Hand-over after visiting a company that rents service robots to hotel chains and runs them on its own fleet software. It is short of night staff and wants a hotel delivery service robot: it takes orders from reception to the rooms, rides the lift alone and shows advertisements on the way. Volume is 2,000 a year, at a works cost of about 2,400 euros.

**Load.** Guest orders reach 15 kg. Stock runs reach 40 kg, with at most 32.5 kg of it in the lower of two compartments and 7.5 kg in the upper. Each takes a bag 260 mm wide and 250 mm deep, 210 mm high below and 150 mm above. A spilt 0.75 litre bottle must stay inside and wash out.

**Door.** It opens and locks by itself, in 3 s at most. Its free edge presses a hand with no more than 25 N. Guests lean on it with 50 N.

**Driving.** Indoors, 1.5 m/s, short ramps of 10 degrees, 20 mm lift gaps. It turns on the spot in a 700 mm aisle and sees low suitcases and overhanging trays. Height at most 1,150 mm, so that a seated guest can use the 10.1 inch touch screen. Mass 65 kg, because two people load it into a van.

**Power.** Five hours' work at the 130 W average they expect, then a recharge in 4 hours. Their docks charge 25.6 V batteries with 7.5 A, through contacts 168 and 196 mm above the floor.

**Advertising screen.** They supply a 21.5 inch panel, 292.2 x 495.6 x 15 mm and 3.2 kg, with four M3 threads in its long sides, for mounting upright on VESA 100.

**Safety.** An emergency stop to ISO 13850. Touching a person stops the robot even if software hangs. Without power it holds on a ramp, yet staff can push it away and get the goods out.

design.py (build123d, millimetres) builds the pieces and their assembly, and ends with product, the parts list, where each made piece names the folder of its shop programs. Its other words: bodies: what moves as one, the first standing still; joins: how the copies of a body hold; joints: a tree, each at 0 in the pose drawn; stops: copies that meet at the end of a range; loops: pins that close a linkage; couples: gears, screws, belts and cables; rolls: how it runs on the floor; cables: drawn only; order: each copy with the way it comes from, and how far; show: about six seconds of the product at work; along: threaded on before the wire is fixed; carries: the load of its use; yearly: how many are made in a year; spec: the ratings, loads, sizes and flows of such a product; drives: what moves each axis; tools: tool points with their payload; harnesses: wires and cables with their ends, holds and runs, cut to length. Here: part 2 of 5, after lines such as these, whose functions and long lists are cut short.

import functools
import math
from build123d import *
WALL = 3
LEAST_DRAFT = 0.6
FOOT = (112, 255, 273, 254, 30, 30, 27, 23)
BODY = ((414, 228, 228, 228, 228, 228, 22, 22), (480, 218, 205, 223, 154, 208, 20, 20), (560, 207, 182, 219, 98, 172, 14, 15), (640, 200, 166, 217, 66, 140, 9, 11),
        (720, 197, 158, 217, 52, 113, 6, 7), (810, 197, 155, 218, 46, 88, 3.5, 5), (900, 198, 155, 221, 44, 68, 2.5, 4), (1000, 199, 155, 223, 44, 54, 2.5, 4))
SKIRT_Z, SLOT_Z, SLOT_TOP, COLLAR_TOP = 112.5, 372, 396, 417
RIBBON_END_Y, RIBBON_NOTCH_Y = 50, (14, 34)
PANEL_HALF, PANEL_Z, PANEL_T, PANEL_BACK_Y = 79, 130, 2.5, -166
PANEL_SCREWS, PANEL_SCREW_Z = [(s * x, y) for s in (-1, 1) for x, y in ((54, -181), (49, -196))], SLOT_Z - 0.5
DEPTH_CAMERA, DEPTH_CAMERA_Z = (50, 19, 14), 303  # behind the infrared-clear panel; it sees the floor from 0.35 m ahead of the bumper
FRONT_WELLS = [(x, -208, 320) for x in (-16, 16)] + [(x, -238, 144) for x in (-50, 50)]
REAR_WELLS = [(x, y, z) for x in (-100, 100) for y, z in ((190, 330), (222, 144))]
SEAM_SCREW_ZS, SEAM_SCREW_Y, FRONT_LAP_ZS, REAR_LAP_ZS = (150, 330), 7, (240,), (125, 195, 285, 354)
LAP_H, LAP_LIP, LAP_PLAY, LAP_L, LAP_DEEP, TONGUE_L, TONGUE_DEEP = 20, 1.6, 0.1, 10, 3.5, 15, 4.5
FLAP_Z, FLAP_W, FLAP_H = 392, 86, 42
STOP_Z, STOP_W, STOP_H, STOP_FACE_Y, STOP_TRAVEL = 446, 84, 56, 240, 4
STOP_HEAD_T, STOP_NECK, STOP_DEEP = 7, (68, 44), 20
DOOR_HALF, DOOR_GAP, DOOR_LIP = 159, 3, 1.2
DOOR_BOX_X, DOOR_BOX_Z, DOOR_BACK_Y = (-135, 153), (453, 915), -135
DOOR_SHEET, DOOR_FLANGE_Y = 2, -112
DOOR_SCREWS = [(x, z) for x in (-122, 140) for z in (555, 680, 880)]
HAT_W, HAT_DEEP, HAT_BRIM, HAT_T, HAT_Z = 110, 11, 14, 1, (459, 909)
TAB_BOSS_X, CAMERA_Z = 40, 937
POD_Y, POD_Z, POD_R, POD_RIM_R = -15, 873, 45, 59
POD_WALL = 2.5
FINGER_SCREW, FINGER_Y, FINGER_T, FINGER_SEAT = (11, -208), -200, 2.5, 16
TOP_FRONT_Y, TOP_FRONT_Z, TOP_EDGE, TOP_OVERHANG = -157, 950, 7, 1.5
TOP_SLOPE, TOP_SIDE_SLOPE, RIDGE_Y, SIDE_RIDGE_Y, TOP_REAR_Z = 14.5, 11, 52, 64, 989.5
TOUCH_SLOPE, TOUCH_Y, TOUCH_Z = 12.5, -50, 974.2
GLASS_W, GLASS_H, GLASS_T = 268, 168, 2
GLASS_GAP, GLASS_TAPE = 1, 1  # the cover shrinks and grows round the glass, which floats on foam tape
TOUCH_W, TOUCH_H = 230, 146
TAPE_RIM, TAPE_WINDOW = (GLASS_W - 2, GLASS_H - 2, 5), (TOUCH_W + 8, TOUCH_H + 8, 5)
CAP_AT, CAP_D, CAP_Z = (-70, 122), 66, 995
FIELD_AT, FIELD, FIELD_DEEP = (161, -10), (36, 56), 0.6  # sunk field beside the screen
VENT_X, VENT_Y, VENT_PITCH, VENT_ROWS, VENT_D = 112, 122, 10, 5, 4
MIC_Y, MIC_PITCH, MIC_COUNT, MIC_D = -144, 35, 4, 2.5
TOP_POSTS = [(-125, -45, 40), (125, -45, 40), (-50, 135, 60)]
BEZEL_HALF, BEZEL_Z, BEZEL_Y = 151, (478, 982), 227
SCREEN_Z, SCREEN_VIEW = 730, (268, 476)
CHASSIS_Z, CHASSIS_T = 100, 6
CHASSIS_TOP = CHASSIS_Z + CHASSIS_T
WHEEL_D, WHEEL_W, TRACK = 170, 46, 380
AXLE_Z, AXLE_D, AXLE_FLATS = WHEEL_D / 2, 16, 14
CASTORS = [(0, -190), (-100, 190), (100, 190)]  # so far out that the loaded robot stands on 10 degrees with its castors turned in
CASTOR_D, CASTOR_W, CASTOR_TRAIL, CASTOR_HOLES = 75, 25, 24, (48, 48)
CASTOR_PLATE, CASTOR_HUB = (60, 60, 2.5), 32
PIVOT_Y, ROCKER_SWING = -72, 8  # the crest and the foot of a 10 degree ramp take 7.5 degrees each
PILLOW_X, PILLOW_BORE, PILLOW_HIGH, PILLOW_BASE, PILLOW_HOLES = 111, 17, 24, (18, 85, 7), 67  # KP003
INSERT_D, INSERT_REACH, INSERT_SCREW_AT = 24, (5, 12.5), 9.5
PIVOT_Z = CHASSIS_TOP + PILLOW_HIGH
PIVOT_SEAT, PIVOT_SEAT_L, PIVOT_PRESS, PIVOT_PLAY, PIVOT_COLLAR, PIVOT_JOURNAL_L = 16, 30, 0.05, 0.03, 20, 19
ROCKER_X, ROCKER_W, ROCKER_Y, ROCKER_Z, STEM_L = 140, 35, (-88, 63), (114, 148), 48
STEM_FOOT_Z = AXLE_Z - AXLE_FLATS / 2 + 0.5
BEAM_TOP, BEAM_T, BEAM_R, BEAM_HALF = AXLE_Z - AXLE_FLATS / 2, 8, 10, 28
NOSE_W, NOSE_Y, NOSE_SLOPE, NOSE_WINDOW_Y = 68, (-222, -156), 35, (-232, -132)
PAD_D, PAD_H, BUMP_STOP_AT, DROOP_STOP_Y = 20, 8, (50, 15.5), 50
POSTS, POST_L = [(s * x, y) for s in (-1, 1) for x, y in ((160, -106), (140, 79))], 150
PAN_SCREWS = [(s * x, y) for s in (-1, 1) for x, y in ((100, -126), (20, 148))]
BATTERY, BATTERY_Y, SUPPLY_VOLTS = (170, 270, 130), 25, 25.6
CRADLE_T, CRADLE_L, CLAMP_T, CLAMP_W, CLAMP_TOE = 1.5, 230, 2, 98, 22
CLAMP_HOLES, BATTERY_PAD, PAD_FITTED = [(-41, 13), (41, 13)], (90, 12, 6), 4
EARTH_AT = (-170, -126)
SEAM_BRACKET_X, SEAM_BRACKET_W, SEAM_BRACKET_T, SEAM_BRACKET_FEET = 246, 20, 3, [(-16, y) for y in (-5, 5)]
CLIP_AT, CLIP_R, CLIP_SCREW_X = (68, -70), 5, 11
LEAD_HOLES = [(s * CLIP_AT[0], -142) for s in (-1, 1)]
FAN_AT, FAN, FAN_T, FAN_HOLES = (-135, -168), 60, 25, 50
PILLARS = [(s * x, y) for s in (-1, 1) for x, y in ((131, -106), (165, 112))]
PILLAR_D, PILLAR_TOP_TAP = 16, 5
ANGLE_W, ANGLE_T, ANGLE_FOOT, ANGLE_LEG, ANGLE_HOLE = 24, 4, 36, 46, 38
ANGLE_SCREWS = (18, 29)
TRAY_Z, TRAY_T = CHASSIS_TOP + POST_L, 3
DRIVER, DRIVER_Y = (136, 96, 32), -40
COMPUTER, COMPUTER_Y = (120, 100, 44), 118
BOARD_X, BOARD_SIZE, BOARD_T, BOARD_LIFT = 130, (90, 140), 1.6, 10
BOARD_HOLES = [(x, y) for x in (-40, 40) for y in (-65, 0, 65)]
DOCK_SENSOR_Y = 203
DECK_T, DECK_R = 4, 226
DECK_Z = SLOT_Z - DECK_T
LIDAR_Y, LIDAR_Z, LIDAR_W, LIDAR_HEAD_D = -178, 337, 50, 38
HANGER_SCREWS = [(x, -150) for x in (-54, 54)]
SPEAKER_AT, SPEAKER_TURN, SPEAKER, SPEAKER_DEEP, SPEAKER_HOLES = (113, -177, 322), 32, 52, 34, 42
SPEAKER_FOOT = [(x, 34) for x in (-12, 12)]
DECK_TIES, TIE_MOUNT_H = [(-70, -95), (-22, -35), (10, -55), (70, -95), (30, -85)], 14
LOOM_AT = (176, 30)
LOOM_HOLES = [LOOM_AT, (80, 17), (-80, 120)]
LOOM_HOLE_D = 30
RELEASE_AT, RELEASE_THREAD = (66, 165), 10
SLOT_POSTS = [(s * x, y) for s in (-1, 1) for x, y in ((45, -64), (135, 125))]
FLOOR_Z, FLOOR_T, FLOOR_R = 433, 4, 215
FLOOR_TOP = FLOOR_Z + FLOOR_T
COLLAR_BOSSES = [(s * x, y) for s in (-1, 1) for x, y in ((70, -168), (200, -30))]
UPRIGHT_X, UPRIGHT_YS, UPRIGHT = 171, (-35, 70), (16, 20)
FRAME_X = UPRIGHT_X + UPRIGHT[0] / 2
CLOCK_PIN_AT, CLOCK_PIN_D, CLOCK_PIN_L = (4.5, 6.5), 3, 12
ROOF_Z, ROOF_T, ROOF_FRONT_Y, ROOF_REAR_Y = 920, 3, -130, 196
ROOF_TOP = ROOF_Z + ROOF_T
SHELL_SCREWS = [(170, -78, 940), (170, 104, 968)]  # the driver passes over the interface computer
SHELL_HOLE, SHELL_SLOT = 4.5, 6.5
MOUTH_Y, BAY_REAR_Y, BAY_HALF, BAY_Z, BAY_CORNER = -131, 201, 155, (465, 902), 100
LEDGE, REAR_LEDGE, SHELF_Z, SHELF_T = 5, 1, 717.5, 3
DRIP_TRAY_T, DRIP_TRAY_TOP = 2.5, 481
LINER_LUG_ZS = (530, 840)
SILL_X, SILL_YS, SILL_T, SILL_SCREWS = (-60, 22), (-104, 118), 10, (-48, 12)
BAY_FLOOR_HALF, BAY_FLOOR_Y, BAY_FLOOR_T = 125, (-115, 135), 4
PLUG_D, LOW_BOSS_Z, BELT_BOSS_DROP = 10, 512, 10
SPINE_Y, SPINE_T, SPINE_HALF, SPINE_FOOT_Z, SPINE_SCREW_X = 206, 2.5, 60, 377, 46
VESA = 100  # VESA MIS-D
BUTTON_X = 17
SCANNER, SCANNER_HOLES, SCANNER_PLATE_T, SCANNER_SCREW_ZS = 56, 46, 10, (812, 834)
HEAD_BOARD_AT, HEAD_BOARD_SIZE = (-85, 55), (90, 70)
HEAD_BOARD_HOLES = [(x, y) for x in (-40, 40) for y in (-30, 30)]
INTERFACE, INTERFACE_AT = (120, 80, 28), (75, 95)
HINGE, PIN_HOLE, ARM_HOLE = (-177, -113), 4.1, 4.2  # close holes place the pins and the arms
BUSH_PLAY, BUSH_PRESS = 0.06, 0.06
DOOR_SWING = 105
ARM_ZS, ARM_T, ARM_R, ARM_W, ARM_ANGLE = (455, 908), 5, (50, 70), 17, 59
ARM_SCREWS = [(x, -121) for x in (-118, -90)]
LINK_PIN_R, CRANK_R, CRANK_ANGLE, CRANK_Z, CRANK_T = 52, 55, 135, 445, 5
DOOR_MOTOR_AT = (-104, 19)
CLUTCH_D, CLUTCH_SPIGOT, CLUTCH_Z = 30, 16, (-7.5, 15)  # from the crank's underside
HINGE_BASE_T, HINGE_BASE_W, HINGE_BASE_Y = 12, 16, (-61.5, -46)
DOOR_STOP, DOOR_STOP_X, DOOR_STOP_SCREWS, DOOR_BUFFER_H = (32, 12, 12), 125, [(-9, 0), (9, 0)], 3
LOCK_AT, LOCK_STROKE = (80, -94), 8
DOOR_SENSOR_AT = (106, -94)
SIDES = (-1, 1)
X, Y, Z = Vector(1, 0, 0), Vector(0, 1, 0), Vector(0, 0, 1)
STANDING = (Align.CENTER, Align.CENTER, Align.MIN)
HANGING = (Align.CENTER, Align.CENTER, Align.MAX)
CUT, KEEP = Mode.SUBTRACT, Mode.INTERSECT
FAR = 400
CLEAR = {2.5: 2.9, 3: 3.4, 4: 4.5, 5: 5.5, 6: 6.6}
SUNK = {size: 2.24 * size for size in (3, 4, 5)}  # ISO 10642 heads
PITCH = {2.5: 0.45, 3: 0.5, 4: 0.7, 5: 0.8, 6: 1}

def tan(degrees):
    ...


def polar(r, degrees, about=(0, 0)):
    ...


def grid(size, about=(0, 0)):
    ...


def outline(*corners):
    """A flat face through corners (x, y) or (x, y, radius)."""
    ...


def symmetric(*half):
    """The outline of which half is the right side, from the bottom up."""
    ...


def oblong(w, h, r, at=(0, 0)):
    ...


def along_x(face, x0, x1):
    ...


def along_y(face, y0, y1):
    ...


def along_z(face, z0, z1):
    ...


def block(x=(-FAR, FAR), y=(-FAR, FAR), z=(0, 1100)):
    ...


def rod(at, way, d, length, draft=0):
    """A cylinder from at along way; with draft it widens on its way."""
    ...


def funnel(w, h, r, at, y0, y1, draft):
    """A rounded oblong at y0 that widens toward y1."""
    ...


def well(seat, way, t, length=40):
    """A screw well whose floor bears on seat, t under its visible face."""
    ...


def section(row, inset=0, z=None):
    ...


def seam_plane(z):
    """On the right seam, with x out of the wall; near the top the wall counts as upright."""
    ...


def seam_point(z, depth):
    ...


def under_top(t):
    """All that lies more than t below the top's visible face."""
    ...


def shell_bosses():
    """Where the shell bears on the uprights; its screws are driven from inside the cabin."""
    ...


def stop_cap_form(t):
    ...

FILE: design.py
def make_stop_cap():
    """Its head overhangs the neck, so that fingers can pull it back."""
    w, h = STOP_NECK
    with BuildPart() as cap:
        add(stop_cap_form(0))
        add(stop_cap_form(POD_WALL), mode=CUT)
        add(funnel(w, h, 7, (0, 0), -1, -STOP_DEEP, -LEAST_DRAFT).cut(funnel(w - 4, h - 4, 5, (0, 0), -1, -STOP_DEEP, LEAST_DRAFT)))
        add(rod((0, -1, 0), -Y, 33.4, 4.5).cut(rod((0, 0, 0), -Y, 30.2, 10)))  # seat of the switch's head
    return cap.part


TOUCH_PLACE = Pos(0, TOUCH_Y, TOUCH_Z) * Rot(TOUCH_SLOPE, 0, 0)


def top_form(t):
    low, high = TOP_FRONT_Z - 20, TOP_FRONT_Z + 70
    lean = (high - low) * tan(LEAST_DRAFT) / 2
    glass = Solid.make_loft([(Pos(0, 0, z) * oblong(GLASS_W + 2 * (GLASS_GAP + t) + z * 0.1, GLASS_H + 2 * (GLASS_GAP + t) + z * 0.6, 6 + t)).outer_wire() for z in (-GLASS_T - GLASS_TAPE - t, 12)])
    with BuildPart() as form:
        add(Solid.make_loft([section(BODY[-1], t - TOP_OVERHANG + g, z) for z, g in ((low, -lean), (high, lean))]))
        add(Solid.make_loft([(Pos(0, 0, z) * oblong(2 * (BEZEL_HALF + 1 - t - g), 2 * (41 - t - g), 5 - t, (0, BEZEL_Y - 40))).outer_wire() for z, g in ((low, -lean), (high, lean))]))
        add(under_top(t), mode=KEEP)
        add(TOUCH_PLACE * glass, mode=CUT)
        add(rod((*CAP_AT, CAP_Z - 2 - t), Z, CAP_D + 0.4 + 2 * t, 20, 3), mode=CUT)
        add([well((x, y, ROOF_TOP + h), Z, t) for x, y, h in TOP_POSTS], mode=CUT)
    return form.part


def inside_top(x, y):
    """The place on the flat of the top's underside; z points up into the cover."""
    peak = TOP_FRONT_Z + (RIDGE_Y - TOP_FRONT_Y) * tan(TOP_SLOPE)
    slope = TOP_SLOPE if y < RIDGE_Y else math.degrees(math.atan2(TOP_REAR_Z - peak, BEZEL_Y - RIDGE_Y))
    return Pos(x, y, peak + (y - RIDGE_Y) * tan(slope) - WALL) * Rot(slope, 0, 0)


def touch_opening():
    return Solid.extrude(Pos(0, 0, 10) * TOUCH_PLACE * oblong(TOUCH_W + 2, TOUCH_H + 5, 3), -Z * 25)


def make_top_cover():
    with BuildPart() as top:
        add(top_form(0))
        add(top_form(WALL), mode=CUT)
        add(under_top(TOP_EDGE).cut(along_z(Face(section(BODY[-1], 8, 0)), 0, 1100)), mode=CUT)
        add(touch_opening(), mode=CUT)
        add(along_z(oblong(*FIELD, 5, FIELD_AT), ROOF_TOP, 1100).cut(under_top(FIELD_DEEP)), mode=CUT)
        with BuildSketch(Plane.XY.offset(ROOF_TOP)):
            with Locations(*[p[:2] for p in TOP_POSTS]):
                Circle(CLEAR[4] / 2)
            with Locations((VENT_X, VENT_Y)):
                with GridLocations(VENT_PITCH, VENT_PITCH, VENT_ROWS, VENT_ROWS):
                    Circle(VENT_D / 2)
            with Locations((0, MIC_Y)):
                with GridLocations(MIC_PITCH, 0, MIC_COUNT, 1):
                    Circle(MIC_D / 2)
        extrude(amount=100, mode=CUT)
    return top.part


def make_glass_tape():
    with BuildPart() as tape:
        with BuildSketch():
            RectangleRounded(*TAPE_RIM)
            RectangleRounded(*TAPE_WINDOW, mode=CUT)
        extrude(amount=GLASS_TAPE)
    return tape.part


def make_top_cap():
    with BuildPart() as cap:
        Cylinder(CAP_D / 2, 2, align=STANDING)
    return cap.part


# ---------------------------------------------------------------- holes and sheet metal
def taps(size, points, way, depth):
    return [{"male": False, "d": size, "pitch": PITCH[size], "from": list(Vector(p)), "to": list(Vector(p) + way * depth)} for p in points]


def tapped(threads):
    return [rod(t["from"], (run := Vector(t["to"]) - Vector(t["from"])), t["d"], run.length) for t in threads]


def holes(size, points):
    return [Pos(*p[:2]) * Face(Wire.make_circle(size / 2)) for p in points]


def bent(t, *path, r=None):
    """The section of a sheet that lies to the left of path, with bends of inner radius r, or t."""
    points, r = [Vector(*p) for p in path], r or t
    ways = [(b - a).normalized() for a, b in zip(points, points[1:])]
    near, far = [], []
    for p, a, b in zip(points, ways[:1] + ways, ways + ways[-1:]):
        turn = (a.cross(b).Z > 0) - (a.cross(b).Z < 0)
        q = p + Z.cross(a + b) * t / (1 + a.dot(b))
        near.append((p.X, p.Y, {1: r + t, -1: r, 0: 0}[turn]))
        far.append((q.X, q.Y, {1: r, -1: r + t, 0: 0}[turn]))
    return outline(*near, *far[::-1])


def spots(places, points):
    return [tuple((place * Pos(*p)).position) for place in places for p in points]


def at_z(z, points):
    return [(p[0], p[1], z) for p in points]


# ---------------------------------------------------------------- chassis
CASTOR_SCREWS = [p for c in CASTORS for p in grid(CASTOR_HOLES, c)]
CLAMP_PLACES = [Pos(0, BATTERY_Y + s * BATTERY[1] / 2, CHASSIS_TOP + CRADLE_T) * Rot(0, 0, 180 * (s < 0)) for s in SIDES]
CLAMP_SCREWS = at_z(0, spots(CLAMP_PLACES, CLAMP_HOLES))
FAN_SCREWS = grid((FAN_HOLES, FAN_HOLES), FAN_AT)
LOW_ANGLES = [Pos(x, y, CHASSIS_TOP) * Rot(0, 0, 180 * (y > 0)) for x, y, z in FRONT_WELLS + REAR_WELLS if z == CHASSIS_TOP + ANGLE_HOLE]
DECK_ANGLES = [Pos(x, y, DECK_Z) * Rot(180, 0, 0) for x, y, z in REAR_WELLS if z == DECK_Z - ANGLE_HOLE]
DECK_ANGLES += [Pos(s * seam_point(SEAM_SCREW_ZS[1], TONGUE_DEEP).X, SEAM_SCREW_Y, DECK_Z) * Rot(0, 0, -90 * s) * Rot(180, 0, 0) for s in SIDES]
SEAM_BRACKET_PLACES = [Pos(s * SEAM_BRACKET_X, SEAM_SCREW_Y, CHASSIS_TOP) * Rot(0, 0, 180 * (s < 0)) for s in SIDES]
SEAM_BRACKET_SCREWS = at_z(0, spots(SEAM_BRACKET_PLACES, SEAM_BRACKET_FEET))
SEAM_SEAT, SEAM_OUT = seam_point(SEAM_SCREW_ZS[0], TONGUE_DEEP) - SEAM_BRACKET_PLACES[1].position, seam_plane(SEAM_SCREW_ZS[0]).x_dir
SEAM_BRACKET_TAPS = taps(4, [SEAM_SEAT], -SEAM_OUT, SEAM_BRACKET_T)
FLOOR_ANGLES = [Pos(s * SPINE_SCREW_X, SPINE_Y, FLOOR_Z) * Rot(180, 0, 0) for s in SIDES]
ANGLE_FEET = [(0, y, 0) for y in ANGLE_SCREWS]
ROCKER_PLACES = [Pos(s * ROCKER_X, 0, AXLE_Z) for s in SIDES]
STEM_SCREWS = grid((22, 32))
BEAM_SCREWS = spots(ROCKER_PLACES, STEM_SCREWS)
PIVOT_PLACES = [Plane((s * PILLOW_X, PIVOT_Y, PIVOT_Z), Y * -s, X * -s).location for s in SIDES]  # y up, z inboard
PILLOW_SCREWS = grid((2 * PILLOW_X, PILLOW_HOLES), (0, PIVOT_Y))
PIVOT_COLLAR_L = ROCKER_X - ROCKER_W / 2 - PILLOW_X - INSERT_REACH[0]
CLIP_PLACES = [Pos(s * CLIP_AT[0], CLIP_AT[1], CHASSIS_Z) * Rot(0, 0, 180 * (s < 0)) for s in SIDES]
CLIP_SCREWS = at_z(0, spots(CLIP_PLACES, [(CLIP_SCREW_X, 0)]))
CHASSIS_TAPS = (taps(6, CASTOR_SCREWS[4:] + PILLOW_SCREWS, Z, CHASSIS_T) + taps(5, CLAMP_SCREWS, Z, CHASSIS_T)
                + taps(4, [*PAN_SCREWS, *FAN_SCREWS, *CLIP_SCREWS, *SEAM_BRACKET_SCREWS, EARTH_AT], Z, CHASSIS_T))
ROCKER_TAPS = taps(5, at_z(STEM_FOOT_Z - AXLE_Z, STEM_SCREWS), Z, 13)
NOSE_RISE = CHASSIS_Z - BEAM_TOP + BEAM_T
NOSE_TAPS = taps(6, at_z(NOSE_RISE, CASTOR_SCREWS[:4]), Z, BEAM_T)
ANGLE_TAPS = taps(4, ANGLE_FEET, Z, ANGLE_T) + taps(4, [(0, 0, ANGLE_HOLE)], Y, ANGLE_T)


def make_chassis_plate():
    with BuildPart() as plate:
        with BuildSketch():
            add(Face(section(FOOT, 8, 0)))
            inner, outer, reach, neck = TRACK / 2 - 30, TRACK / 2 + 30, WHEEL_D / 2 + 10, STEM_L / 2 + 7
            for s in SIDES:
                half = [(s * (BATTERY[0] / 2 + 4), neck, 12), (s * inner, neck, 3), (s * inner, reach, 10), (s * outer, reach, 10)]
                add(outline(*half, *[(x, -y, r) for x, y, r in half[::-1]]), mode=CUT)
            add(symmetric(*[(NOSE_W / 2 + 3, y, 5) for y in NOSE_WINDOW_Y]), mode=CUT)
            add(holes(CLEAR[6], PILLARS + POSTS), mode=CUT)
            add(holes(LOOM_HOLE_D, LEAD_HOLES) + holes(FAN - 3, [FAN_AT]), mode=CUT)
            add(oblong(46, RIBBON_NOTCH_Y[1] - RIBBON_NOTCH_Y[0], 6, (FOOT[1], sum(RIBBON_NOTCH_Y) / 2)), mode=CUT)  # for the ribbon switches' leads
        extrude(amount=CHASSIS_T)
        add(tapped(CHASSIS_TAPS), mode=CUT)
        with Locations(*[Pos(*p) * Rot(180, 0, 0) for p in at_z(0, spots(LOW_ANGLES, ANGLE_FEET))]):
            CounterSinkHole(CLEAR[4] / 2, SUNK[4] / 2, CHASSIS_T, 90)
    return plate.part


def blind(size, at, way, depth):
    """A tapped hole with its deeper core hole and drill point."""
    core, deep = size - PITCH[size], depth + 3 * PITCH[size]
    side = outline((0, 0), (size / 2, 0), (size / 2, depth), (core / 2, depth), (core / 2, deep), (0, deep + 0.3 * core))
    return Plane(Vector(at), z_dir=way) * Solid.revolve(Plane.XZ * side, 360, Axis.Z)


TAIL_Z = round(PIVOT_Z + Vector(0, DROOP_STOP_Y + PAD_D / 2 - PIVOT_Y, PAD_H - PILLOW_HIGH).rotate(Axis.X, ROCKER_SWING).Z, 1)
SEAT_CHAMFER = 0.5


def make_rocker_arm():
    """Built about the axle; the slot takes the axle's upper flat. Its front carries the pivot pin, and its tail lands on the droop stop."""
    (front, rear), stem, slot = ROCKER_Y, STEM_L / 2, AXLE_D / 2 + 0.05
    foot, tail, low, high = (z - AXLE_Z for z in (STEM_FOOT_Z, TAIL_Z, *ROCKER_Z))
    with BuildPart() as arm:
        with BuildSketch(Plane.YZ):
            add(outline((front, high), (front, low), (-stem, low), (-stem, foot), (stem, foot), (stem, tail), (rear, tail), (rear, high)))
            Rectangle(2 * slot, AXLE_FLATS, mode=CUT)
            with Locations((PIVOT_Y, PIVOT_Z - AXLE_Z)):
                Circle(PIVOT_SEAT / 2, mode=CUT)  # H7
        extrude(amount=ROCKER_W / 2, both=True)
        chamfer(arm.edges().filter_by(GeomType.CIRCLE), SEAT_CHAMFER)
        add([blind(5, t["from"], Z, 13) for t in ROCKER_TAPS], mode=CUT)
    return arm.part


def make_rocker_plate():
    """Clamps both axles and ties the arms together, so that the body leans on the whole track. Its nose steps up over the front castor."""
    (tip, knee), outer, half = NOSE_Y, ROCKER_X + ROCKER_W / 2, NOSE_W / 2
    root = knee + NOSE_RISE / tan(NOSE_SLOPE)
    with BuildPart() as plate:
        add(along_x(bent(BEAM_T, (tip, NOSE_RISE), (knee, NOSE_RISE), (root, 0), (BEAM_HALF, 0), r=BEAM_R), -FAR, FAR))
        add(along_z(symmetric((half, tip, 6), (half, -95, 20), (outer - ROCKER_W, -BEAM_HALF, 20), (outer, -BEAM_HALF, 5), (outer, BEAM_HALF, 5)), 0, FAR), mode=KEEP)
        add([rod(p, Z, CLEAR[5], BEAM_T) for p in at_z(0, BEAM_SCREWS)] + tapped(NOSE_TAPS), mode=CUT)
    return plate.part


END_TAP, BAR_CHAMFER = 14, 0.8


def make_pivot_pin():
    """Built from the shoulder of its journal; the other end is pressed into the arm up to the collar."""
    with BuildPart() as pin:
        Cylinder((PILLOW_BORE - PIVOT_PLAY) / 2, PIVOT_JOURNAL_L, align=STANDING)
        Cylinder(PIVOT_COLLAR / 2, PIVOT_COLLAR_L, align=HANGING)
        Cylinder((PIVOT_SEAT + PIVOT_PRESS) / 2, PIVOT_COLLAR_L + PIVOT_SEAT_L, align=HANGING)
        foot, *_, top = pin.edges().filter_by(GeomType.CIRCLE).sort_by(Axis.Z)
        chamfer([foot, top], BAR_CHAMFER)
    return pin.part


def end_taps(length, top=6):
    return taps(6, [(0, 0, 0)], Z, END_TAP) + taps(top, [(0, 0, length)], -Z, END_TAP)


def tapped_bar(d, length, top=6):
    with BuildPart() as bar:
        Cylinder(d / 2, length, align=STANDING)
        chamfer(bar.edges().filter_by(GeomType.CIRCLE), BAR_CHAMFER)
        add([blind(6, (0, 0, 0), Z, END_TAP), blind(top, (0, 0, length), -Z, END_TAP)], mode=CUT)
    return bar.part


PILLAR_L, SLOT_POST_L, UPRIGHT_L = DECK_Z - CHASSIS_TOP, FLOOR_Z - SLOT_Z, ROOF_Z - FLOOR_TOP


def make_tray_post():
    return tapped_bar(PILLAR_D, POST_L)


def make_pillar():
    return tapped_bar(PILLAR_D, PILLAR_L, PILLAR_TOP_TAP)


def make_slot_post():
    return tapped_bar(PILLAR_D, SLOT_POST_L)


def make_seam_bracket():
    """Its upper end leans with the skirt, whose lower tongue is screwed to it."""
    up = SEAM_OUT.cross(Y)
    knee, tip = SEAM_SEAT - up * SEAM_SEAT.X / up.X, SEAM_SEAT + up * LAP_H / 2
    with BuildPart() as bracket:
        extrude(Plane.XZ * bent(SEAM_BRACKET_T, (-24, 0), (0, 0), (0, knee.Z), (tip.X, tip.Z)), SEAM_BRACKET_W / 2, both=True)
        add([rod(p, Z, CLEAR[4], SEAM_BRACKET_T) for p in SEAM_BRACKET_FEET] + tapped(SEAM_BRACKET_TAPS), mode=CUT)
    return bracket.part


def make_angle():
    with BuildPart() as angle:
        extrude(Plane.YZ * bent(ANGLE_T, (0, ANGLE_LEG), (0, 0), (ANGLE_FOOT, 0)), ANGLE_W / 2, both=True)
        add(tapped(ANGLE_TAPS), mode=CUT)
    return angle.part


def make_battery_cradle():
    """A channel, out of which the pack slides to the rear; it ends short of the castors' screws."""
    side, half = BATTERY[0] / 2 + 0.6 + CRADLE_T, CRADLE_L / 2
    with BuildPart() as cradle:
        add(along_y(bent(CRADLE_T, (-side, 20), (-side, 0), (side, 0), (side, 20)), BATTERY_Y - half, BATTERY_Y + half))
        with BuildSketch():
            add(oblong(CLAMP_W, BATTERY[1] + 2 * CLAMP_TOE, 3, (0, BATTERY_Y)))
            add(holes(CLEAR[5], CLAMP_SCREWS), mode=CUT)
        extrude(amount=CRADLE_T)
    return cradle.part


def make_battery_clamp():
    top = BATTERY[2] + PAD_FITTED
    with BuildPart() as clamp:
        extrude(Plane.YZ * bent(CLAMP_T, (-20, top), (0.3, top), (0.3, 0), (CLAMP_TOE, 0)), CLAMP_W / 2, both=True)
        with Locations(*CLAMP_HOLES):
            Hole(CLEAR[5] / 2)
    return clamp.part


def make_battery_pad():
    with BuildPart() as pad:
        Box(*BATTERY_PAD, align=HANGING)
    return pad.part


BOARD_SCREWS = spots([Pos(s * BOARD_X, 0) for s in SIDES], BOARD_HOLES)
DRIVER_SCREWS = grid((DRIVER[0] + 12, DRIVER[1] - 26))
COMPUTER_SCREWS = grid((COMPUTER[0] + 12, COMPUTER[1] - 26))
DOCK_SENSOR_SCREWS = [(-26, 0), (26, 0)]
TRAY_SCREWS = spots([Pos(0, DRIVER_Y)], DRIVER_SCREWS) + spots([Pos(0, COMPUTER_Y)], COMPUTER_SCREWS)
TRAY_TAPS = taps(3, BOARD_SCREWS + spots([Pos(0, DOCK_SENSOR_Y)], DOCK_SENSOR_SCREWS) + TRAY_SCREWS, Z, TRAY_T)


def make_tray():
    with BuildPart() as tray:
        with BuildSketch():
            add(symmetric((149, -92, 5), (149, -117, 8), (178, -117, 12), (178, 89, 15), (82, 89, 8), (82, 172, 10), (36, 180, 6), (36, 212, 5)))
            add(holes(CLEAR[6], POSTS), mode=CUT)
        extrude(amount=TRAY_T)
        add(tapped(TRAY_TAPS), mode=CUT)
    return tray.part


def bare_board(size, screws):
    with BuildPart() as board:
        with BuildSketch():
            RectangleRounded(*size, 3)
            add(holes(3.2, screws), mode=CUT)
        extrude(amount=BOARD_T)
    return board.part


def make_power_board():
    return bare_board(BOARD_SIZE, BOARD_HOLES)


def make_controller_board():
    return bare_board(BOARD_SIZE, BOARD_HOLES)


def make_head_board():
    return bare_board(HEAD_BOARD_SIZE, HEAD_BOARD_HOLES)


# ---------------------------------------------------------------- lidar deck
SPEAKER_PLACES = [Pos(s * SPEAKER_AT[0], *SPEAKER_AT[1:]) * Rot(0, 0, s * SPEAKER_TURN) for s in SIDES]
SPEAKER_SCREWS = [(x, 0, z) for x, z in grid((SPEAKER_HOLES, SPEAKER_HOLES))]
LIDAR_SCREWS = grid((40, 40))
DECK_SCREWS = {3: HANGER_SCREWS + spots(SPEAKER_PLACES, SPEAKER_FOOT), 4: spots(DECK_ANGLES, ANGLE_FEET) + DECK_TIES, PILLAR_TOP_TAP: PILLARS}
HANGER_T = 3
HANGER_PLACE = Pos(0, LIDAR_Y, LIDAR_Z - HANGER_T)
HANGER_TAPS = (taps(3, spots([HANGER_PLACE.inverse()], at_z(DECK_Z, HANGER_SCREWS + PANEL_SCREWS)), -Z, HANGER_T)
               + taps(3, spots([HANGER_PLACE.inverse()], FRONT_WELLS[:2]), Y, HANGER_T))
SPEAKER_TAPS = taps(3, SPEAKER_SCREWS, -Y, 3) + taps(3, at_z(DECK_Z - SPEAKER_AT[2], SPEAKER_FOOT), -Z, 3)


def make_deck():
    behind_lidar, beside_lidar = LIDAR_Y + LIDAR_W / 2 + 1, LIDAR_W / 2 + 1.5
    with BuildPart() as deck:
        with BuildSketch():
            Circle(DECK_R)
            add(symmetric((PANEL_HALF + 12, -240), (PANEL_HALF, -195), (PANEL_HALF - 1, PANEL_BACK_Y + 0.4), (beside_lidar, PANEL_BACK_Y + 0.4), (beside_lidar, behind_lidar, 2)), mode=CUT)
            add(symmetric((100, DECK_R - 8), (100, 250)), mode=CUT)
            add(holes(LOOM_HOLE_D, LOOM_HOLES) + holes(CLEAR[6], SLOT_POSTS) + holes(RELEASE_THREAD + 0.3, [RELEASE_AT]), mode=CUT)
        extrude(amount=DECK_T)
        for size, points in DECK_SCREWS.items():
            with Locations(*at_z(DECK_T, points)):
                CounterSinkHole(CLEAR[size] / 2, SUNK[size] / 2, DECK_T, 90)
    return deck.part


def make_lidar_hanger():
    t, side, top, nose = HANGER_T, LIDAR_W / 2 + 7, DECK_Z - LIDAR_Z, FRONT_WELLS[0][1] - LIDAR_Y
    eye = DEPTH_CAMERA_Z - HANGER_PLACE.position.Z
    with BuildPart() as hanger:
        add(along_y(bent(t, (-63, top), (-side, top), (-side, 0), (side, 0), (side, top), (63, top)), -23, 36))
        add(along_x(bent(t, (nose + t, eye - DEPTH_CAMERA[2] / 2), (nose + t, 0), (0, 0)), -22, 22))
        with BuildSketch(Plane.XZ.offset(-nose)):
            add(holes(CLEAR[3], [(s * CAMERA_SCREW_X, eye) for s in SIDES]))
            add(oblong(15, 20, 2, (0, eye - 5)))  # for the depth camera's plug
        extrude(amount=-t, mode=CUT)
        with Locations(*LIDAR_SCREWS):
            Cylinder(CLEAR[3] / 2, t, align=STANDING, mode=CUT)
        add(tapped(HANGER_TAPS), mode=CUT)
    return hanger.part


def make_speaker_bracket():
    top = DECK_Z - SPEAKER_AT[2] - 3
    with BuildPart() as bracket:
        extrude(Plane.YZ * bent(3, (0, -28), (0, top), (41, top)), SPEAKER / 2 + 1, both=True)
        add(rod((0, 1, 0), -Y, SPEAKER - 6, 5), mode=CUT)
        add(tapped(SPEAKER_TAPS), mode=CUT)
    return bracket.part


# ---------------------------------------------------------------- cabin frame
UPRIGHTS = [(s * UPRIGHT_X, y) for y in UPRIGHT_YS for s in SIDES]
CLOCK_PINS = spots([Pos(*p) for p in UPRIGHTS], [CLOCK_PIN_AT])
CLOCK_HOLE, CLOCK_DEEP = CLOCK_PIN_D + 0.1, CLOCK_PIN_L - FLOOR_T + 1
RELEASE_SLOT_Y = RELEASE_AT[1] - 20
SILL_H = BAY_Z[0] - WALL - FLOOR_TOP
SILL_FEET = [(x, y) for y in SILL_YS for x in SILL_SCREWS]
MOTOR_HOLES = grid((48, 30), (11, 0))
MOTOR_SCREWS = spots([Pos(*DOOR_MOTOR_AT)], MOTOR_HOLES)
LOCK_HOLES, DOOR_SENSOR_HOLES = grid((36, 33), (-27, 0)), [(-13, 0), (13, 0)]
FLOOR_SCREWS = spots([Pos(*LOCK_AT)], LOCK_HOLES) + spots([Pos(*DOOR_SENSOR_AT)], DOOR_SENSOR_HOLES)
FINGER_SCREWS = [(s * FINGER_SCREW[0], FINGER_SCREW[1]) for s in SIDES]
FLOOR_TAPS = taps(3, FLOOR_SCREWS, Z, FLOOR_T) + taps(4, FINGER_SCREWS, Z, FLOOR_T)
SILL_TAPS = taps(4, [(x, 0) for x in SILL_SCREWS], Z, 11) + taps(4, [(0, 0, SILL_H)], -Z, 11)


def make_cargo_floor():
    with BuildPart() as floor:
        with BuildSketch():
            Circle(FLOOR_R)
            add(holes(16, [HINGE]))
            add(symmetric((24, 140, 6), (24, SPINE_Y - 0.5), (100, SPINE_Y - 0.5), (100, 250)), mode=CUT)
            add([oblong(80, 30, 2, (s * (FINGER_SEAT + 40), FINGER_Y - 14)) for s in SIDES], mode=CUT)  # for the shells' flanges
            add(holes(CLEAR[6], SLOT_POSTS + UPRIGHTS) + holes(LOOM_HOLE_D, [LOOM_AT]) + holes(14, [DOOR_MOTOR_AT]) + holes(4, COLLAR_BOSSES), mode=CUT)
            add(holes(PIN_HOLE, [HINGE]) + holes(CLEAR[4], [*MOTOR_SCREWS, *spots(FLOOR_ANGLES, ANGLE_FEET), *SILL_FEET]), mode=CUT)
            add(holes(CLEAR[5], HINGE_BASE_SCREWS) + holes(CLOCK_HOLE, CLOCK_PINS), mode=CUT)
            with Locations((RELEASE_AT[0], RELEASE_SLOT_Y)):
                SlotOverall(28, 9, rotation=90, mode=CUT)
        extrude(amount=FLOOR_T)
        add(tapped(FLOOR_TAPS), mode=CUT)
    return floor.part


def make_sill():
    with BuildPart() as sill:
        add(block(SILL_X, (-SILL_T / 2, SILL_T / 2), (0, SILL_H)))
        add([blind(4, t["from"], Vector(t["to"]) - Vector(t["from"]), 11) for t in SILL_TAPS], mode=CUT)
    return sill.part


FRONT_UPRIGHT_TAPS = taps(4, [(UPRIGHT[0] / 2, 0, z - FLOOR_TOP) for z in SCANNER_SCREW_ZS], -X, UPRIGHT[0])
REAR_UPRIGHT_TAPS = taps(4, [(0, UPRIGHT[1] / 2, z - FLOOR_TOP) for z in LINER_LUG_ZS], -Y, UPRIGHT[1])
FRONT_UPRIGHT_HOLES, REAR_UPRIGHT_HOLES = ([(x - UPRIGHT_X, 0, z - FLOOR_TOP) for x, y, z in shell_bosses() if y == at] for at in UPRIGHT_YS)


def upright(cross_taps, cross_holes):
    with BuildPart() as bar:
        Box(*UPRIGHT, UPRIGHT_L, align=STANDING)
        add([blind(6, (0, 0, 0), Z, END_TAP), blind(6, (0, 0, UPRIGHT_L), -Z, END_TAP)], mode=CUT)
        add(tapped(cross_taps) + [rod(p, -X, SHELL_HOLE, UPRIGHT[0]) for p in cross_holes], mode=CUT)
        with Locations((*CLOCK_PIN_AT, CLOCK_DEEP)):
            Cylinder(CLOCK_PIN_D / 2, CLOCK_DEEP, align=HANGING, mode=CUT)
            Cone(CLOCK_PIN_D / 2, 0, 0.3 * CLOCK_PIN_D, align=STANDING, mode=CUT)
    return bar.part


def make_front_upright():
    return upright(FRONT_UPRIGHT_TAPS, FRONT_UPRIGHT_HOLES)


def make_rear_upright():
    return upright(REAR_UPRIGHT_TAPS, REAR_UPRIGHT_HOLES)


SPINE_TOP_SCREWS = [(x, 182) for x in (-45, 0, 45)]
INTERFACE_SCREWS = grid((INTERFACE[0] + 12, INTERFACE[1] - 26))
HEAD_BOARD_SCREWS = spots([Pos(*HEAD_BOARD_AT)], HEAD_BOARD_HOLES)
CAMERA_SCREW_X = 14

ROOF_TAPS = taps(3, SPINE_TOP_SCREWS + spots([Pos(*INTERFACE_AT)], INTERFACE_SCREWS) + HEAD_BOARD_SCREWS, Z, ROOF_T)
DOOR_STOP_PLACE = Pos(DOOR_STOP_X, DOOR_FLANGE_Y + DOOR_BUFFER_H + DOOR_STOP[1] / 2, ROOF_Z - DOOR_STOP[2])


def make_roof_plate():
    t, tab_x = ROOF_T, SHELL_SCREWS[0][0]
    edge, front = tab_x - 2 * t - 1, ROOF_FRONT_Y + 2 * t + 1
    with BuildPart() as roof:
        with BuildSketch():
            add(symmetric((edge, front, 5), (edge, 140, 20), (110, ROOF_REAR_Y, 20)))
            add([oblong(2 * UPRIGHT_X + 20, UPRIGHT[1] - 1, 5, (0, y)) for y in UPRIGHT_YS])
            add(oblong(40, 16, 7, (HINGE[0] + 12, HINGE[1])))
            add(holes(CLEAR[6], UPRIGHTS) + holes(PIN_HOLE, [HINGE]) + holes(CLEAR[4], TOP_POSTS) + holes(CLEAR[5], spots([DOOR_STOP_PLACE], DOOR_STOP_SCREWS)), mode=CUT)
            add([oblong(4, 10, 1.5, (s * (edge - 8), LOOM_AT[1])) for s in SIDES], mode=CUT)  # tie bridges
        extrude(amount=t)
        for _, y, z in SHELL_SCREWS:
            high = z - ROOF_Z + 8
            add(along_y(bent(t, (-tab_x, high), (-tab_x, 0), (tab_x, 0), (tab_x, high)), y - 12, y + 12))
        with BuildSketch(Plane.YZ):
            with Locations(*[(y, z - ROOF_Z) for _, y, z in SHELL_SCREWS]):
                SlotOverall(SHELL_SLOT, SHELL_HOLE, rotation=90)
        extrude(amount=FAR, both=True, mode=CUT)
        add(along_x(bent(t, (ROOF_FRONT_Y, 24), (ROOF_FRONT_Y, 0), (front + 5, 0)), -52, 52))
        with BuildSketch(Plane.XZ.offset(-ROOF_FRONT_Y)):
            eye = CAMERA_Z - ROOF_Z
            add(holes(4, [(s * TAB_BOSS_X, eye) for s in SIDES]) + holes(CLEAR[3], [(s * CAMERA_SCREW_X, eye) for s in SIDES]))
            add(oblong(15, 20, 2, (0, eye + 5)))  # for the camera's plug
        extrude(amount=-t, mode=CUT)
        add(tapped(ROOF_TAPS), mode=CUT)
    return roof.part


def make_spine():
    """Carries the rear screen, the stop switch, the service button and the key switch; built from its foot."""
    top = ROOF_TOP - SPINE_FOOT_Z
    with BuildPart() as spine:
        extrude(Plane.YZ * bent(SPINE_T, (-36, top), (0, top), (0, 0)), SPINE_HALF, both=True)
        with BuildSketch(Plane.XZ.shift_origin((0, 0, -SPINE_FOOT_Z))):
            add(holes(CLEAR[4], grid((VESA, VESA), (0, SCREEN_Z)) + [(s * SPINE_SCREW_X, FLOOR_Z - ANGLE_HOLE) for s in SIDES]))
            add(holes(22.3, [(0, STOP_Z)]))  # IEC 60947-5-1
            add(holes(16.2, [(s * BUTTON_X, FLAP_Z) for s in SIDES]))
        extrude(amount=-SPINE_T, mode=CUT)
        add([rod((x, y - SPINE_Y, top), Z, CLEAR[3], SPINE_T) for x, y in SPINE_TOP_SCREWS], mode=CUT)
    return spine.part


SCANNER_SCREWS = grid((SCANNER_HOLES, SCANNER_HOLES))
SCANNER_PLATE_HOLES = [(UPRIGHT_YS[0] - POD_Y, z - POD_Z) for z in SCANNER_SCREW_ZS]
SCANNER_PLATE_TAPS = taps(3, [(0, *p) for p in SCANNER_SCREWS], X, SCANNER_PLATE_T)
SCANNER_PLATE_W, SCANNER_PLATE_Z = 60, (-70, 29)


def make_scanner_plate():
    with BuildPart() as plate:
        add(block((0, SCANNER_PLATE_T), (-SCANNER_PLATE_W / 2, SCANNER_PLATE_W / 2), SCANNER_PLATE_Z))
        add([rod((0, *p), X, CLEAR[4], SCANNER_PLATE_T) for p in SCANNER_PLATE_HOLES], mode=CUT)
        add(tapped(SCANNER_PLATE_TAPS), mode=CUT)
    return plate.part


def bay_plan(g, front=MOUTH_Y - 10, rear=BAY_REAR_Y):
    half = lambda y: BAY_HALF + g - (y - MOUTH_Y) * tan(LEAST_DRAFT)
    return symmetric((half(front), front), (half(rear + g), rear + g, BAY_CORNER + g))


def bay_form(g):
    """Both bays, grown by g. The lower one is narrower by the shelf's ledge."""
    ends = (MOUTH_Y - 20, BAY_REAR_Y + 20)
    level = lambda z, way: [(y, z + way * (y - MOUTH_Y) * tan(LEAST_DRAFT)) for y in ends]
    with BuildPart() as form:
        for more, rear, low, high, end in ((g - LEDGE, BAY_REAR_Y + LEDGE - REAR_LEDGE, BAY_Z[0] - g, SHELF_Z + 20, 0), (g, BAY_REAR_Y, SHELF_Z - g, BAY_Z[1] + g, -1)):
            with BuildPart() as bay:
                add(along_z(bay_plan(more, rear=rear), FLOOR_Z, ROOF_Z))
                add(along_x(outline(*level(low, 1), *level(high, -1)[::-1]), -FAR, FAR), mode=KEEP)
                fillet(bay.faces().sort_by(Axis.Z)[end].edges().sort_by(Axis.Y)[1:], 8 + g)
    return form.part


def bay_floor_plan(g=0):
    return symmetric((BAY_FLOOR_HALF + g, BAY_FLOOR_Y[0] - g, 4 + g), (BAY_FLOOR_HALF + g, BAY_FLOOR_Y[1] + g, 40 + g))


def floor_opening():
    """Through it the door's drive, lock and sensor are reached."""
    return Solid.make_loft([(Pos(0, 0, BAY_Z[0] + z) * bay_floor_plan(0.8 - z * tan(2))).outer_wire() for z in (-50, 10)], ruled=True)


def plug_places():
    """Holes in the liner for the screws of shells and top; z points into the cabin."""
    slope = tan(LEAST_DRAFT)
    sides = [Plane((s * (BAY_HALF - LEDGE - (y - MOUTH_Y) * slope), y, z), z_dir=(-s, -slope, 0)) for s in SIDES for _, y, z in shell_bosses()]
    return sides + [Plane((x, y, BAY_Z[1] - (y - MOUTH_Y) * slope), z_dir=(0, -slope, -1)) for x, y, _ in TOP_POSTS]


def access_holes():
    """The plugged holes, and four that the spine closes, for the rear screen's screws."""
    return plug_places() + [Plane((x, BAY_REAR_Y, z), z_dir=-Y) for x, z in grid((VESA, VESA), (0, SCREEN_Z))]


def make_liner(drilled=True):
    low, high, reach, lug_y = BAY_Z[0] - WALL, BAY_Z[1] + WALL, DOOR_HALF + 2, UPRIGHT_YS[1] + UPRIGHT[1] / 2
    with BuildPart() as liner:
        add(bay_form(WALL))
        add(block(y=(-FAR, MOUTH_Y + WALL)), mode=CUT)
        add(along_y(symmetric((reach, low, 3), (reach, high + 1, 3)), MOUTH_Y, MOUTH_Y + WALL))
        with BuildSketch(Plane.XZ.offset(-lug_y)):
            with Locations(*[(0, z) for z in LINER_LUG_ZS]):
                RectangleRounded(2 * FRAME_X - 2, 40, 5)
                with GridLocations(2 * UPRIGHT_X, 0, 2, 1):
                    Circle(CLEAR[4] / 2, mode=CUT)
                with GridLocations(2 * UPRIGHT_X + 10, 0, 2, 1):
                    Rectangle(10, CLEAR[4], mode=CUT)
        extrude(amount=-WALL)
        add(bay_form(0), mode=CUT)
        add(floor_opening(), mode=CUT)
        if drilled:
            add([rod(p.origin + p.z_dir * 2, -p.z_dir, PLUG_D, WALL + 3) for p in access_holes()], mode=CUT)
    return liner.part


def make_bay_floor():
    with BuildPart() as plate:
        extrude(bay_floor_plan(), BAY_FLOOR_T, dir=Z)
        with Locations(*[(0, y, BAY_FLOOR_T) for y in SILL_YS]):
            CounterSinkHole(CLEAR[4] / 2, SUNK[4] / 2, BAY_FLOOR_T, 90)
    return plate.part


def drip_tray_form(t):
    def plan(g, z):
        face = bay_plan(g - LEDGE, MOUTH_Y + 1 - g, BAY_REAR_Y + LEDGE - REAR_LEDGE)
        return (Pos(0, 0, z) * face.fillet_2d(14 + g, face.vertices().sort_by(Axis.Y)[:2])).outer_wire()

    with BuildPart() as form:
        add(Solid.make_loft([plan(-1.5 - t, BAY_Z[0] - 2), plan(-t, DRIP_TRAY_TOP + t)], ruled=True))
        split(bisect_by=Plane(Pos(0, MOUTH_Y, BAY_Z[0] + t) * Rot(LEAST_DRAFT, 0, 0)))
        fillet(form.faces().sort_by(Axis.Z)[0].edges(), 8 - t)
    return form.part


def make_drip_tray():
    """Holds a litre, and lifts out to be washed. Its rim lies against the liner; the pad under it stands on the bay floor."""
    seat = FLOOR_TOP + SILL_H + BAY_FLOOR_T
    with BuildPart() as tray:
        add(drip_tray_form(0))
        add(along_z(bay_floor_plan(-0.5), seat, seat + DRIP_TRAY_T))
        add(along_z(bay_floor_plan(1), FLOOR_TOP, seat), mode=CUT)
        add(drip_tray_form(DRIP_TRAY_T), mode=CUT)
    return tray.part


def make_shelf():
    with BuildPart() as shelf:
        with BuildSketch():
            add(Pos(0, -MOUTH_Y) * bay_plan(-0.7, MOUTH_Y + 1))
            with Locations((0, 25)):
                SlotOverall(70, 20, mode=CUT)  # finger hole
        extrude(amount=SHELF_T)
    return shelf.part


# ---------------------------------------------------------------- door hinge and drive
LINK_PIN, CRANK_PIN = polar(LINK_PIN_R, ARM_ANGLE, HINGE), polar(CRANK_R, CRANK_ANGLE, DOOR_MOTOR_AT)
LINK_L, LINK_Z, LINK_T = math.dist(LINK_PIN, CRANK_PIN), CRANK_Z + CRANK_T + 0.5, 4
LINK_ANGLE = math.degrees(math.atan2(CRANK_PIN[1] - LINK_PIN[1], CRANK_PIN[0] - LINK_PIN[0]))
ARM_TAPS = taps(4, spots([Pos(*HINGE).inverse()], ARM_SCREWS), Z, ARM_T) + taps(5, [polar(LINK_PIN_R, ARM_ANGLE)], Z, ARM_T)
CRANK_W, LINK_W, LINK_EYE, SET_SCREW_Z = 16, 16, 8.05, -4.3
CRANK_TAPS = taps(5, [(CRANK_R, 0)], Z, CRANK_T)
PIN_D, PIN_L, PIN_FOOT_D, PIN_FOOT = 7.97, 7, 12, 5  # the door has 1 of end play
PIN_TAPS = taps(4, [(0, 0)], Z, PIN_FOOT + PIN_L)
SLEEVE_L, SLEEVE_BORE, SLEEVE_FLANGE = LINK_T + 1, 5.1, 2


def make_hinge_arm():
    """A gooseneck about the hinge's axis, which carries the door clear of the shell's edge."""
    inner, outer = ARM_R
    with BuildPart() as arm:
        with BuildSketch():
            Circle(outer)
            Circle(inner, mode=CUT)
            add(outline((0, 0), polar(100, -12), polar(100, ARM_ANGLE)), mode=KEEP)
            spoke = outer - ARM_W / 2 + 1
            with Locations(polar(spoke / 2, ARM_ANGLE)):
                SlotCenterToCenter(spoke, ARM_W, rotation=ARM_ANGLE)
            (x0, y), (x1, _) = ARM_SCREWS
            add(oblong(x1 - x0 + 18, 22, 5, ((x0 + x1) / 2 - HINGE[0], y - HINGE[1])))
            Circle(5, mode=CUT)  # H7 for the bush
        extrude(amount=ARM_T)
        add(tapped(ARM_TAPS), mode=CUT)
    return arm.part


def shouldered_pin(foot, length, bore):
    with BuildPart() as pin:
        with BuildSketch(Plane.XZ):
            add(outline((bore / 2, 0), (PIN_FOOT_D / 2, 0), (PIN_FOOT_D / 2, foot), (PIN_D / 2, foot), (PIN_D / 2, foot + length - 0.3), (PIN_D / 2 - 0.3, foot + length), (bore / 2, foot + length)))
        revolve(axis=Axis.Z)
    return pin.part


def make_hinge_pin():
    return shouldered_pin(PIN_FOOT, PIN_L, PIN_TAPS[0]["d"])


def make_link_sleeve():
    """Its screw clamps it tight, and the link turns on it."""
    return shouldered_pin(SLEEVE_FLANGE, SLEEVE_L, SLEEVE_BORE)


def make_crank():
    with BuildPart() as crank:
        with BuildSketch():
            Circle(CLUTCH_D / 2)
            with Locations((CRANK_R / 2, 0)):
                SlotCenterToCenter(CRANK_R, CRANK_W)
            Circle(CLUTCH_SPIGOT / 2 + 0.1, mode=CUT)
        extrude(amount=CRANK_T)
        add(tapped(CRANK_TAPS), mode=CUT)
    return crank.part


def crank_angle(door):
    """Where the crank points when the door stands so many degrees open."""
    pin = polar(LINK_PIN_R, ARM_ANGLE - door, HINGE)
    reach, toward = math.dist(pin, DOOR_MOTOR_AT), math.atan2(pin[1] - DOOR_MOTOR_AT[1], pin[0] - DOOR_MOTOR_AT[0])
    return math.degrees(toward - math.acos((reach ** 2 + CRANK_R ** 2 - LINK_L ** 2) / (2 * reach * CRANK_R)))


OPEN_CRANK_PIN = polar(CRANK_R, crank_angle(DOOR_SWING), DOOR_MOTOR_AT)
HINGE_BASE_SCREWS = [(HINGE[0], sum(HINGE_BASE_Y) / 2), (round(OPEN_CRANK_PIN[0]), HINGE_BASE_Y[1])]
HINGE_BASE_TAPS, DOOR_STOP_TAPS = taps(5, HINGE_BASE_SCREWS, Z, HINGE_BASE_T), taps(5, DOOR_STOP_SCREWS, Z, DOOR_STOP[2])


def make_hinge_base():
    """Carries the lower pin and stops the crank's tip in line with the link, so that a push on the open door spares the motor."""
    (x, y), half, (near, far) = HINGE, HINGE_BASE_W / 2, HINGE_BASE_Y
    stop_x, stop_y = HINGE_BASE_SCREWS[1][0], OPEN_CRANK_PIN[1] - CRANK_W / 2
    with BuildPart() as base:
        with BuildSketch():
            add(outline((x - half, y), (x + half, y), (x + half, near, 4), (stop_x + 12, near, 4), (stop_x + 12, stop_y, 4), (stop_x - 12, stop_y, 4), (stop_x - 12, far, 4), (x - half, far, 4)))
            add(holes(HINGE_BASE_W, [HINGE]))
            add(holes(PIN_HOLE, [HINGE]), mode=CUT)
        extrude(amount=HINGE_BASE_T)
        add(tapped(HINGE_BASE_TAPS), mode=CUT)
    return base.part


def make_door_stop():
    with BuildPart() as stop:
        Box(*DOOR_STOP, align=STANDING)
        add(tapped(DOOR_STOP_TAPS), mode=CUT)
    return stop.part


def make_link():
    with BuildPart() as link:
        with BuildSketch():
            with Locations((LINK_L / 2, 0)):
                SlotCenterToCenter(LINK_L, LINK_W)
            add(holes(LINK_EYE, [(0, 0), (LINK_L, 0)]), mode=CUT)
        extrude(amount=LINK_T)
    return link.part


def make_door_panel():
    """The door's inner sheet, built from its lower edge. Its flanges take the arms and meet the buffers; the bolt catches a tongue on the lower one by 6."""
    (x0, x1), high, t = DOOR_BOX_X, DOOR_BOX_Z[1] - DOOR_BOX_Z[0], DOOR_SHEET
    left, right, edge = ARM_SCREWS[0][0] - 9, x1 - 4, DOOR_FLANGE_Y - DOOR_BACK_Y
    bolt_x, bolt_y, sensor_x = LOCK_AT[0] + 5, LOCK_AT[1] - DOOR_BACK_Y, DOOR_SENSOR_AT[0] + 15
    tongue = [(sensor_x, edge, 4), (sensor_x, bolt_y + 17, 8), (bolt_x, bolt_y + 17, 4), (bolt_x, bolt_y + 6, 1), (bolt_x + 9, bolt_y + 6, 2), (bolt_x + 9, edge, 4)]
    with BuildPart() as panel:
        with BuildSketch(Plane.XZ):
            add(oblong(x1 - x0, high - 4 * t - 1, 3, ((x0 + x1) / 2, high / 2)))
            add(holes(4, [(x, z - DOOR_BOX_Z[0]) for x, z in DOOR_SCREWS]), mode=CUT)
        extrude(amount=t)
        add([along_x(bent(t, (-t, 10), (-t, 0), (10, 0)), left, right), along_x(bent(t, (10, high), (-t, high), (-t, high - 10)), left, right)])
        for z, more in ((0, tongue), (high - t, [])):
            add(along_z(outline((left, 5), (right, 5), (right, edge, 10), *more, (left, edge, 4)), z, z + t))
        add([rod((x, y - DOOR_BACK_Y, 0), Z, ARM_HOLE, high) for x, y in ARM_SCREWS], mode=CUT)
    return panel.part


def make_door_stiffener():
    """A hat section, spot-welded every 40 along both brims; with the inner sheet it is a closed box, so that the bolt at the foot also holds the top."""
    half, brim = HAT_W / 2, HAT_DEEP - HAT_T
    with BuildPart() as hat:
        extrude(Plane.XZ * bent(HAT_T, (-half - HAT_BRIM, brim), (-half, brim), (-half, 0), (half, 0), (half, brim), (half + HAT_BRIM, brim)), (HAT_Z[1] - HAT_Z[0]) / 2, both=True)
    return hat.part


# ---------------------------------------------------------------- bought units, outer shapes and fixings only
def ring(outer, inner, high):
    with BuildPart() as part:
        Cylinder(outer / 2, high, align=STANDING)
        if inner:
            Hole(inner / 2)
    return part.part


def turned(*profile):
    with BuildPart() as part:
        revolve(Plane.XZ * outline(*profile), Axis.Z)
    return part.part


HUB_REACH = TRACK / 2 - ROCKER_X  # from the tyre's middle to the rocker arm's


def make_hub_axle():
    """Axle, bearings, wound stator and brake of the hub motor; z runs from the tyre's middle to the free end."""
    shoulder, end = HUB_REACH - ROCKER_W / 2, HUB_REACH + ROCKER_W / 2 + 3
    with BuildPart() as axle:
        add(turned((0, -19), (17.45, -19), (17.45, -11), (56, -11), (56, 11), (17.45, 11), (17.45, 22), (AXLE_D / 2, 22), (AXLE_D / 2, end), (0, end)))
        add([block((s * AXLE_FLATS / 2, s * AXLE_D), z=(shoulder, end)) for s in SIDES], mode=CUT)
    return axle.part


def make_hub_rotor():
    w = WHEEL_W / 2
    return turned((0, -w), (45, -w), (52, 3 - w), (66, 3 - w), (66, w - 3), (52, w - 3), (22, w + 2), (8.2, w + 2), (8.2, 22.1), (17.5, 22.1), (17.5, 14), (56.5, 14), (56.5, -14), (17.5, -14), (17.5, -19.1), (0, -19.1))


def make_tyre():
    return turned((66, -WHEEL_W / 2), (WHEEL_D / 2, -WHEEL_W / 2, 12), (WHEEL_D / 2, WHEEL_W / 2, 12), (66, WHEEL_W / 2))


CASTOR_AXLE = (0, -CASTOR_TRAIL, CASTOR_D / 2 - CHASSIS_Z)


def make_castor_plate():
    with BuildPart() as plate:
        with BuildSketch():
            RectangleRounded(*CASTOR_PLATE[:2], 6)
            add(holes(6.3, grid(CASTOR_HOLES)), mode=CUT)
        extrude(amount=-CASTOR_PLATE[2])
        add(turned((0, -2), (18, -2), (23, -6.9), (5, -6.9), (5, -14.1), (8, -14.1), (6, -16.5), (0, -16.5)))  # ball race and king pin
    return plate.part


def make_castor_fork():
    _, y, z = CASTOR_AXLE
    cheek = CASTOR_HUB / 2
    with BuildPart() as fork:
        add(along_x(outline((25, -11), (-25, -11), (y - 12, z - 10, 8), (y + 8, z - 10, 8), (25, -20)), -30, 30))
        add(along_y(bent(2.5, (-cheek, -90), (-cheek, -14), (cheek, -14), (cheek, -90)), -60, 60), mode=KEEP)
        add(turned((0, -12), (25, -12), (23, -7), (0, -7)))
        Hole(5.05)
        add(rod((-cheek - 1, y, z), X, 8, 2 * cheek + 2))
        add([rod((s * (cheek + 2), y, z), X * s, 12, 2.4) for s in SIDES])  # heads of the riveted axle
    return fork.part


def make_castor_wheel():
    r, w = CASTOR_D / 2, CASTOR_W / 2
    half = [(4.05, CASTOR_HUB / 2 - 0.2), (10, CASTOR_HUB / 2 - 0.2), (10, w - 6), (r - 11, w - 6), (r - 10, w), (r, w, 7)]
    return turned(*half, *[(c[0], -c[1], *c[2:]) for c in half[::-1]])


INSERT_SCREW_ANGLES = (30, 150)
INSERT_TAPS = [t for a in INSERT_SCREW_ANGLES for t in taps(4, [(*polar(INSERT_D / 2, a), INSERT_SCREW_AT)], -Vector(polar(1, a)), 4)]


def insert_section(play=0):
    """The inner ring with its row of balls."""
    (back, front), r, balls, w = INSERT_REACH, INSERT_D / 2 + play, INSERT_D / 2 + 3 + play, 2.5 + play
    return (PILLOW_BORE / 2, -back), (r, -back), (r, -w), (balls, -w), (balls, w), (r, w), (r, front), (PILLOW_BORE / 2, front)


def make_pillow_block():
    w, long, t = PILLOW_BASE
    with BuildPart() as housing:
        with BuildSketch():
            Circle(PILLOW_HIGH - 1)
            add(symmetric((PILLOW_HIGH + 2, t - PILLOW_HIGH), (PILLOW_HIGH - 2, 0)))
            Circle(INSERT_D / 2 + 0.05, mode=CUT)
        extrude(amount=6.5, both=True)
        add(along_y(oblong(long, w, 4), -PILLOW_HIGH, t - PILLOW_HIGH))
        add([rod((s * PILLOW_HOLES / 2, -PILLOW_HIGH, 0), Y, 7, t) for s in SIDES], mode=CUT)
        add(turned(*insert_section(0.05)), mode=CUT)
    return housing.part


def make_pillow_insert():
    with BuildPart() as insert:
        add(turned(*insert_section()))
        add(tapped(INSERT_TAPS), mode=CUT)
    return insert.part


def flanged_bush(bore, length, flange):
    r, seat = (bore + BUSH_PLAY) / 2, (bore + 2 + BUSH_PRESS) / 2
    return turned((r + 0.4, 1), (flange / 2, 1), (flange / 2, 0), (seat, 0), (seat, 1.5 - length), (seat - 0.3, 1 - length), (r, 1 - length), (r, 0.6))


def grommet(sheet):
    r = LOOM_HOLE_D / 2
    return turned((r - 3, -2, 1.5), (r + 2, -2, 1), (r + 2, 0), (r, 0), (r, sheet), (r + 2, sheet), (r + 2, sheet + 2, 1), (r - 3, sheet + 2, 1.5))


def standoff(size, length, stud=0):
    with BuildPart() as part:
        with BuildSketch():
            RegularPolygon({3: 2.75, 4: 3.5}[size], 6, major_radius=False)
        extrude(amount=length)
        if stud:
            Cylinder(size / 2, stud, align=HANGING)
        add(tapped([t for t in standoff_threads(size, length, stud) if not t["male"]]), mode=CUT)
    return part.part


def standoff_threads(size, length, stud=0):
    depth = {3: 6, 4: 10}[size]
    return taps(size, [(0, 0, length)], -Z, depth) + ([taps(size, [(0, 0)], -Z, stud)[0] | {"male": True}] if stud else taps(size, [(0, 0)], Z, depth))


# Sockets of the bought units: kind, middle of the mouth, the way that the plug comes out.
MOUTHS = {"RJ45": (14, 13.5, 3), "USB-A": (13, 6, 12), "USB-C": (9, 3.4, 7), "HDMI": (15, 6, 9), "barrel": (6, 6, 10), "XT60": (16, 8.6, 3), "XT90": (21.4, 10.4, 3), "MR30": (14, 5.8, 6),
          "JST XH 2": (7.7, 6, 5), "JST XH 3": (10.2, 6, 5), "JST XH 4": (12.7, 6, 5), "JST PH 4": (10.2, 5, 5), "JST PH 6": (14.2, 5, 5), "JST PH 7": (16.2, 5, 5), "JST VH 2": (8.3, 9, 7)}
BATTERY_PORTS = {"power": ("XT90", (-85, 112, 70), -X), "data": ("JST XH 4", (-85, 112, 45), -X)}
DRIVER_PORTS = {"phases -1": ("MR30", (-54, -48, 14), -Y), "encoder -1": ("JST PH 7", (-30, -48, 14), -Y), "encoder 1": ("JST PH 7", (30, -48, 14), -Y), "phases 1": ("MR30", (54, -48, 14), -Y),
                "power": ("XT60", (-45, 30, 32), Z), "can": ("JST XH 3", (45, 30, 32), Z)}
COMPUTER_PORTS = {"power": ("JST VH 2", (-40, -50, 30), -Y), "lidar": ("RJ45", (0, -50, 30), -Y), "can": ("JST XH 3", (40, -50, 30), -Y),
                  "depth": ("USB-A", (21, -50, 30), -Y), "head": ("RJ45", (60, -8, 30), X), "sound": ("JST PH 4", (-30, -38, 44), Z)}
INTERFACE_PORTS = {"touch": ("USB-C", (-45, -40, 14), -Y), "camera": ("USB-A", (-22, -40, 14), -Y), "scanner -1": ("JST PH 4", (5, -40, 14), -Y), "scanner 1": ("JST PH 4", (25, -40, 14), -Y),
                   "microphones": ("JST PH 6", (15, -40, 22), -Y), "base": ("RJ45", (47, -40, 14), -Y), "power": ("JST XH 2", (-60, -12, 16), -X), "screen": ("HDMI", (-60, 14, 16), -X)}
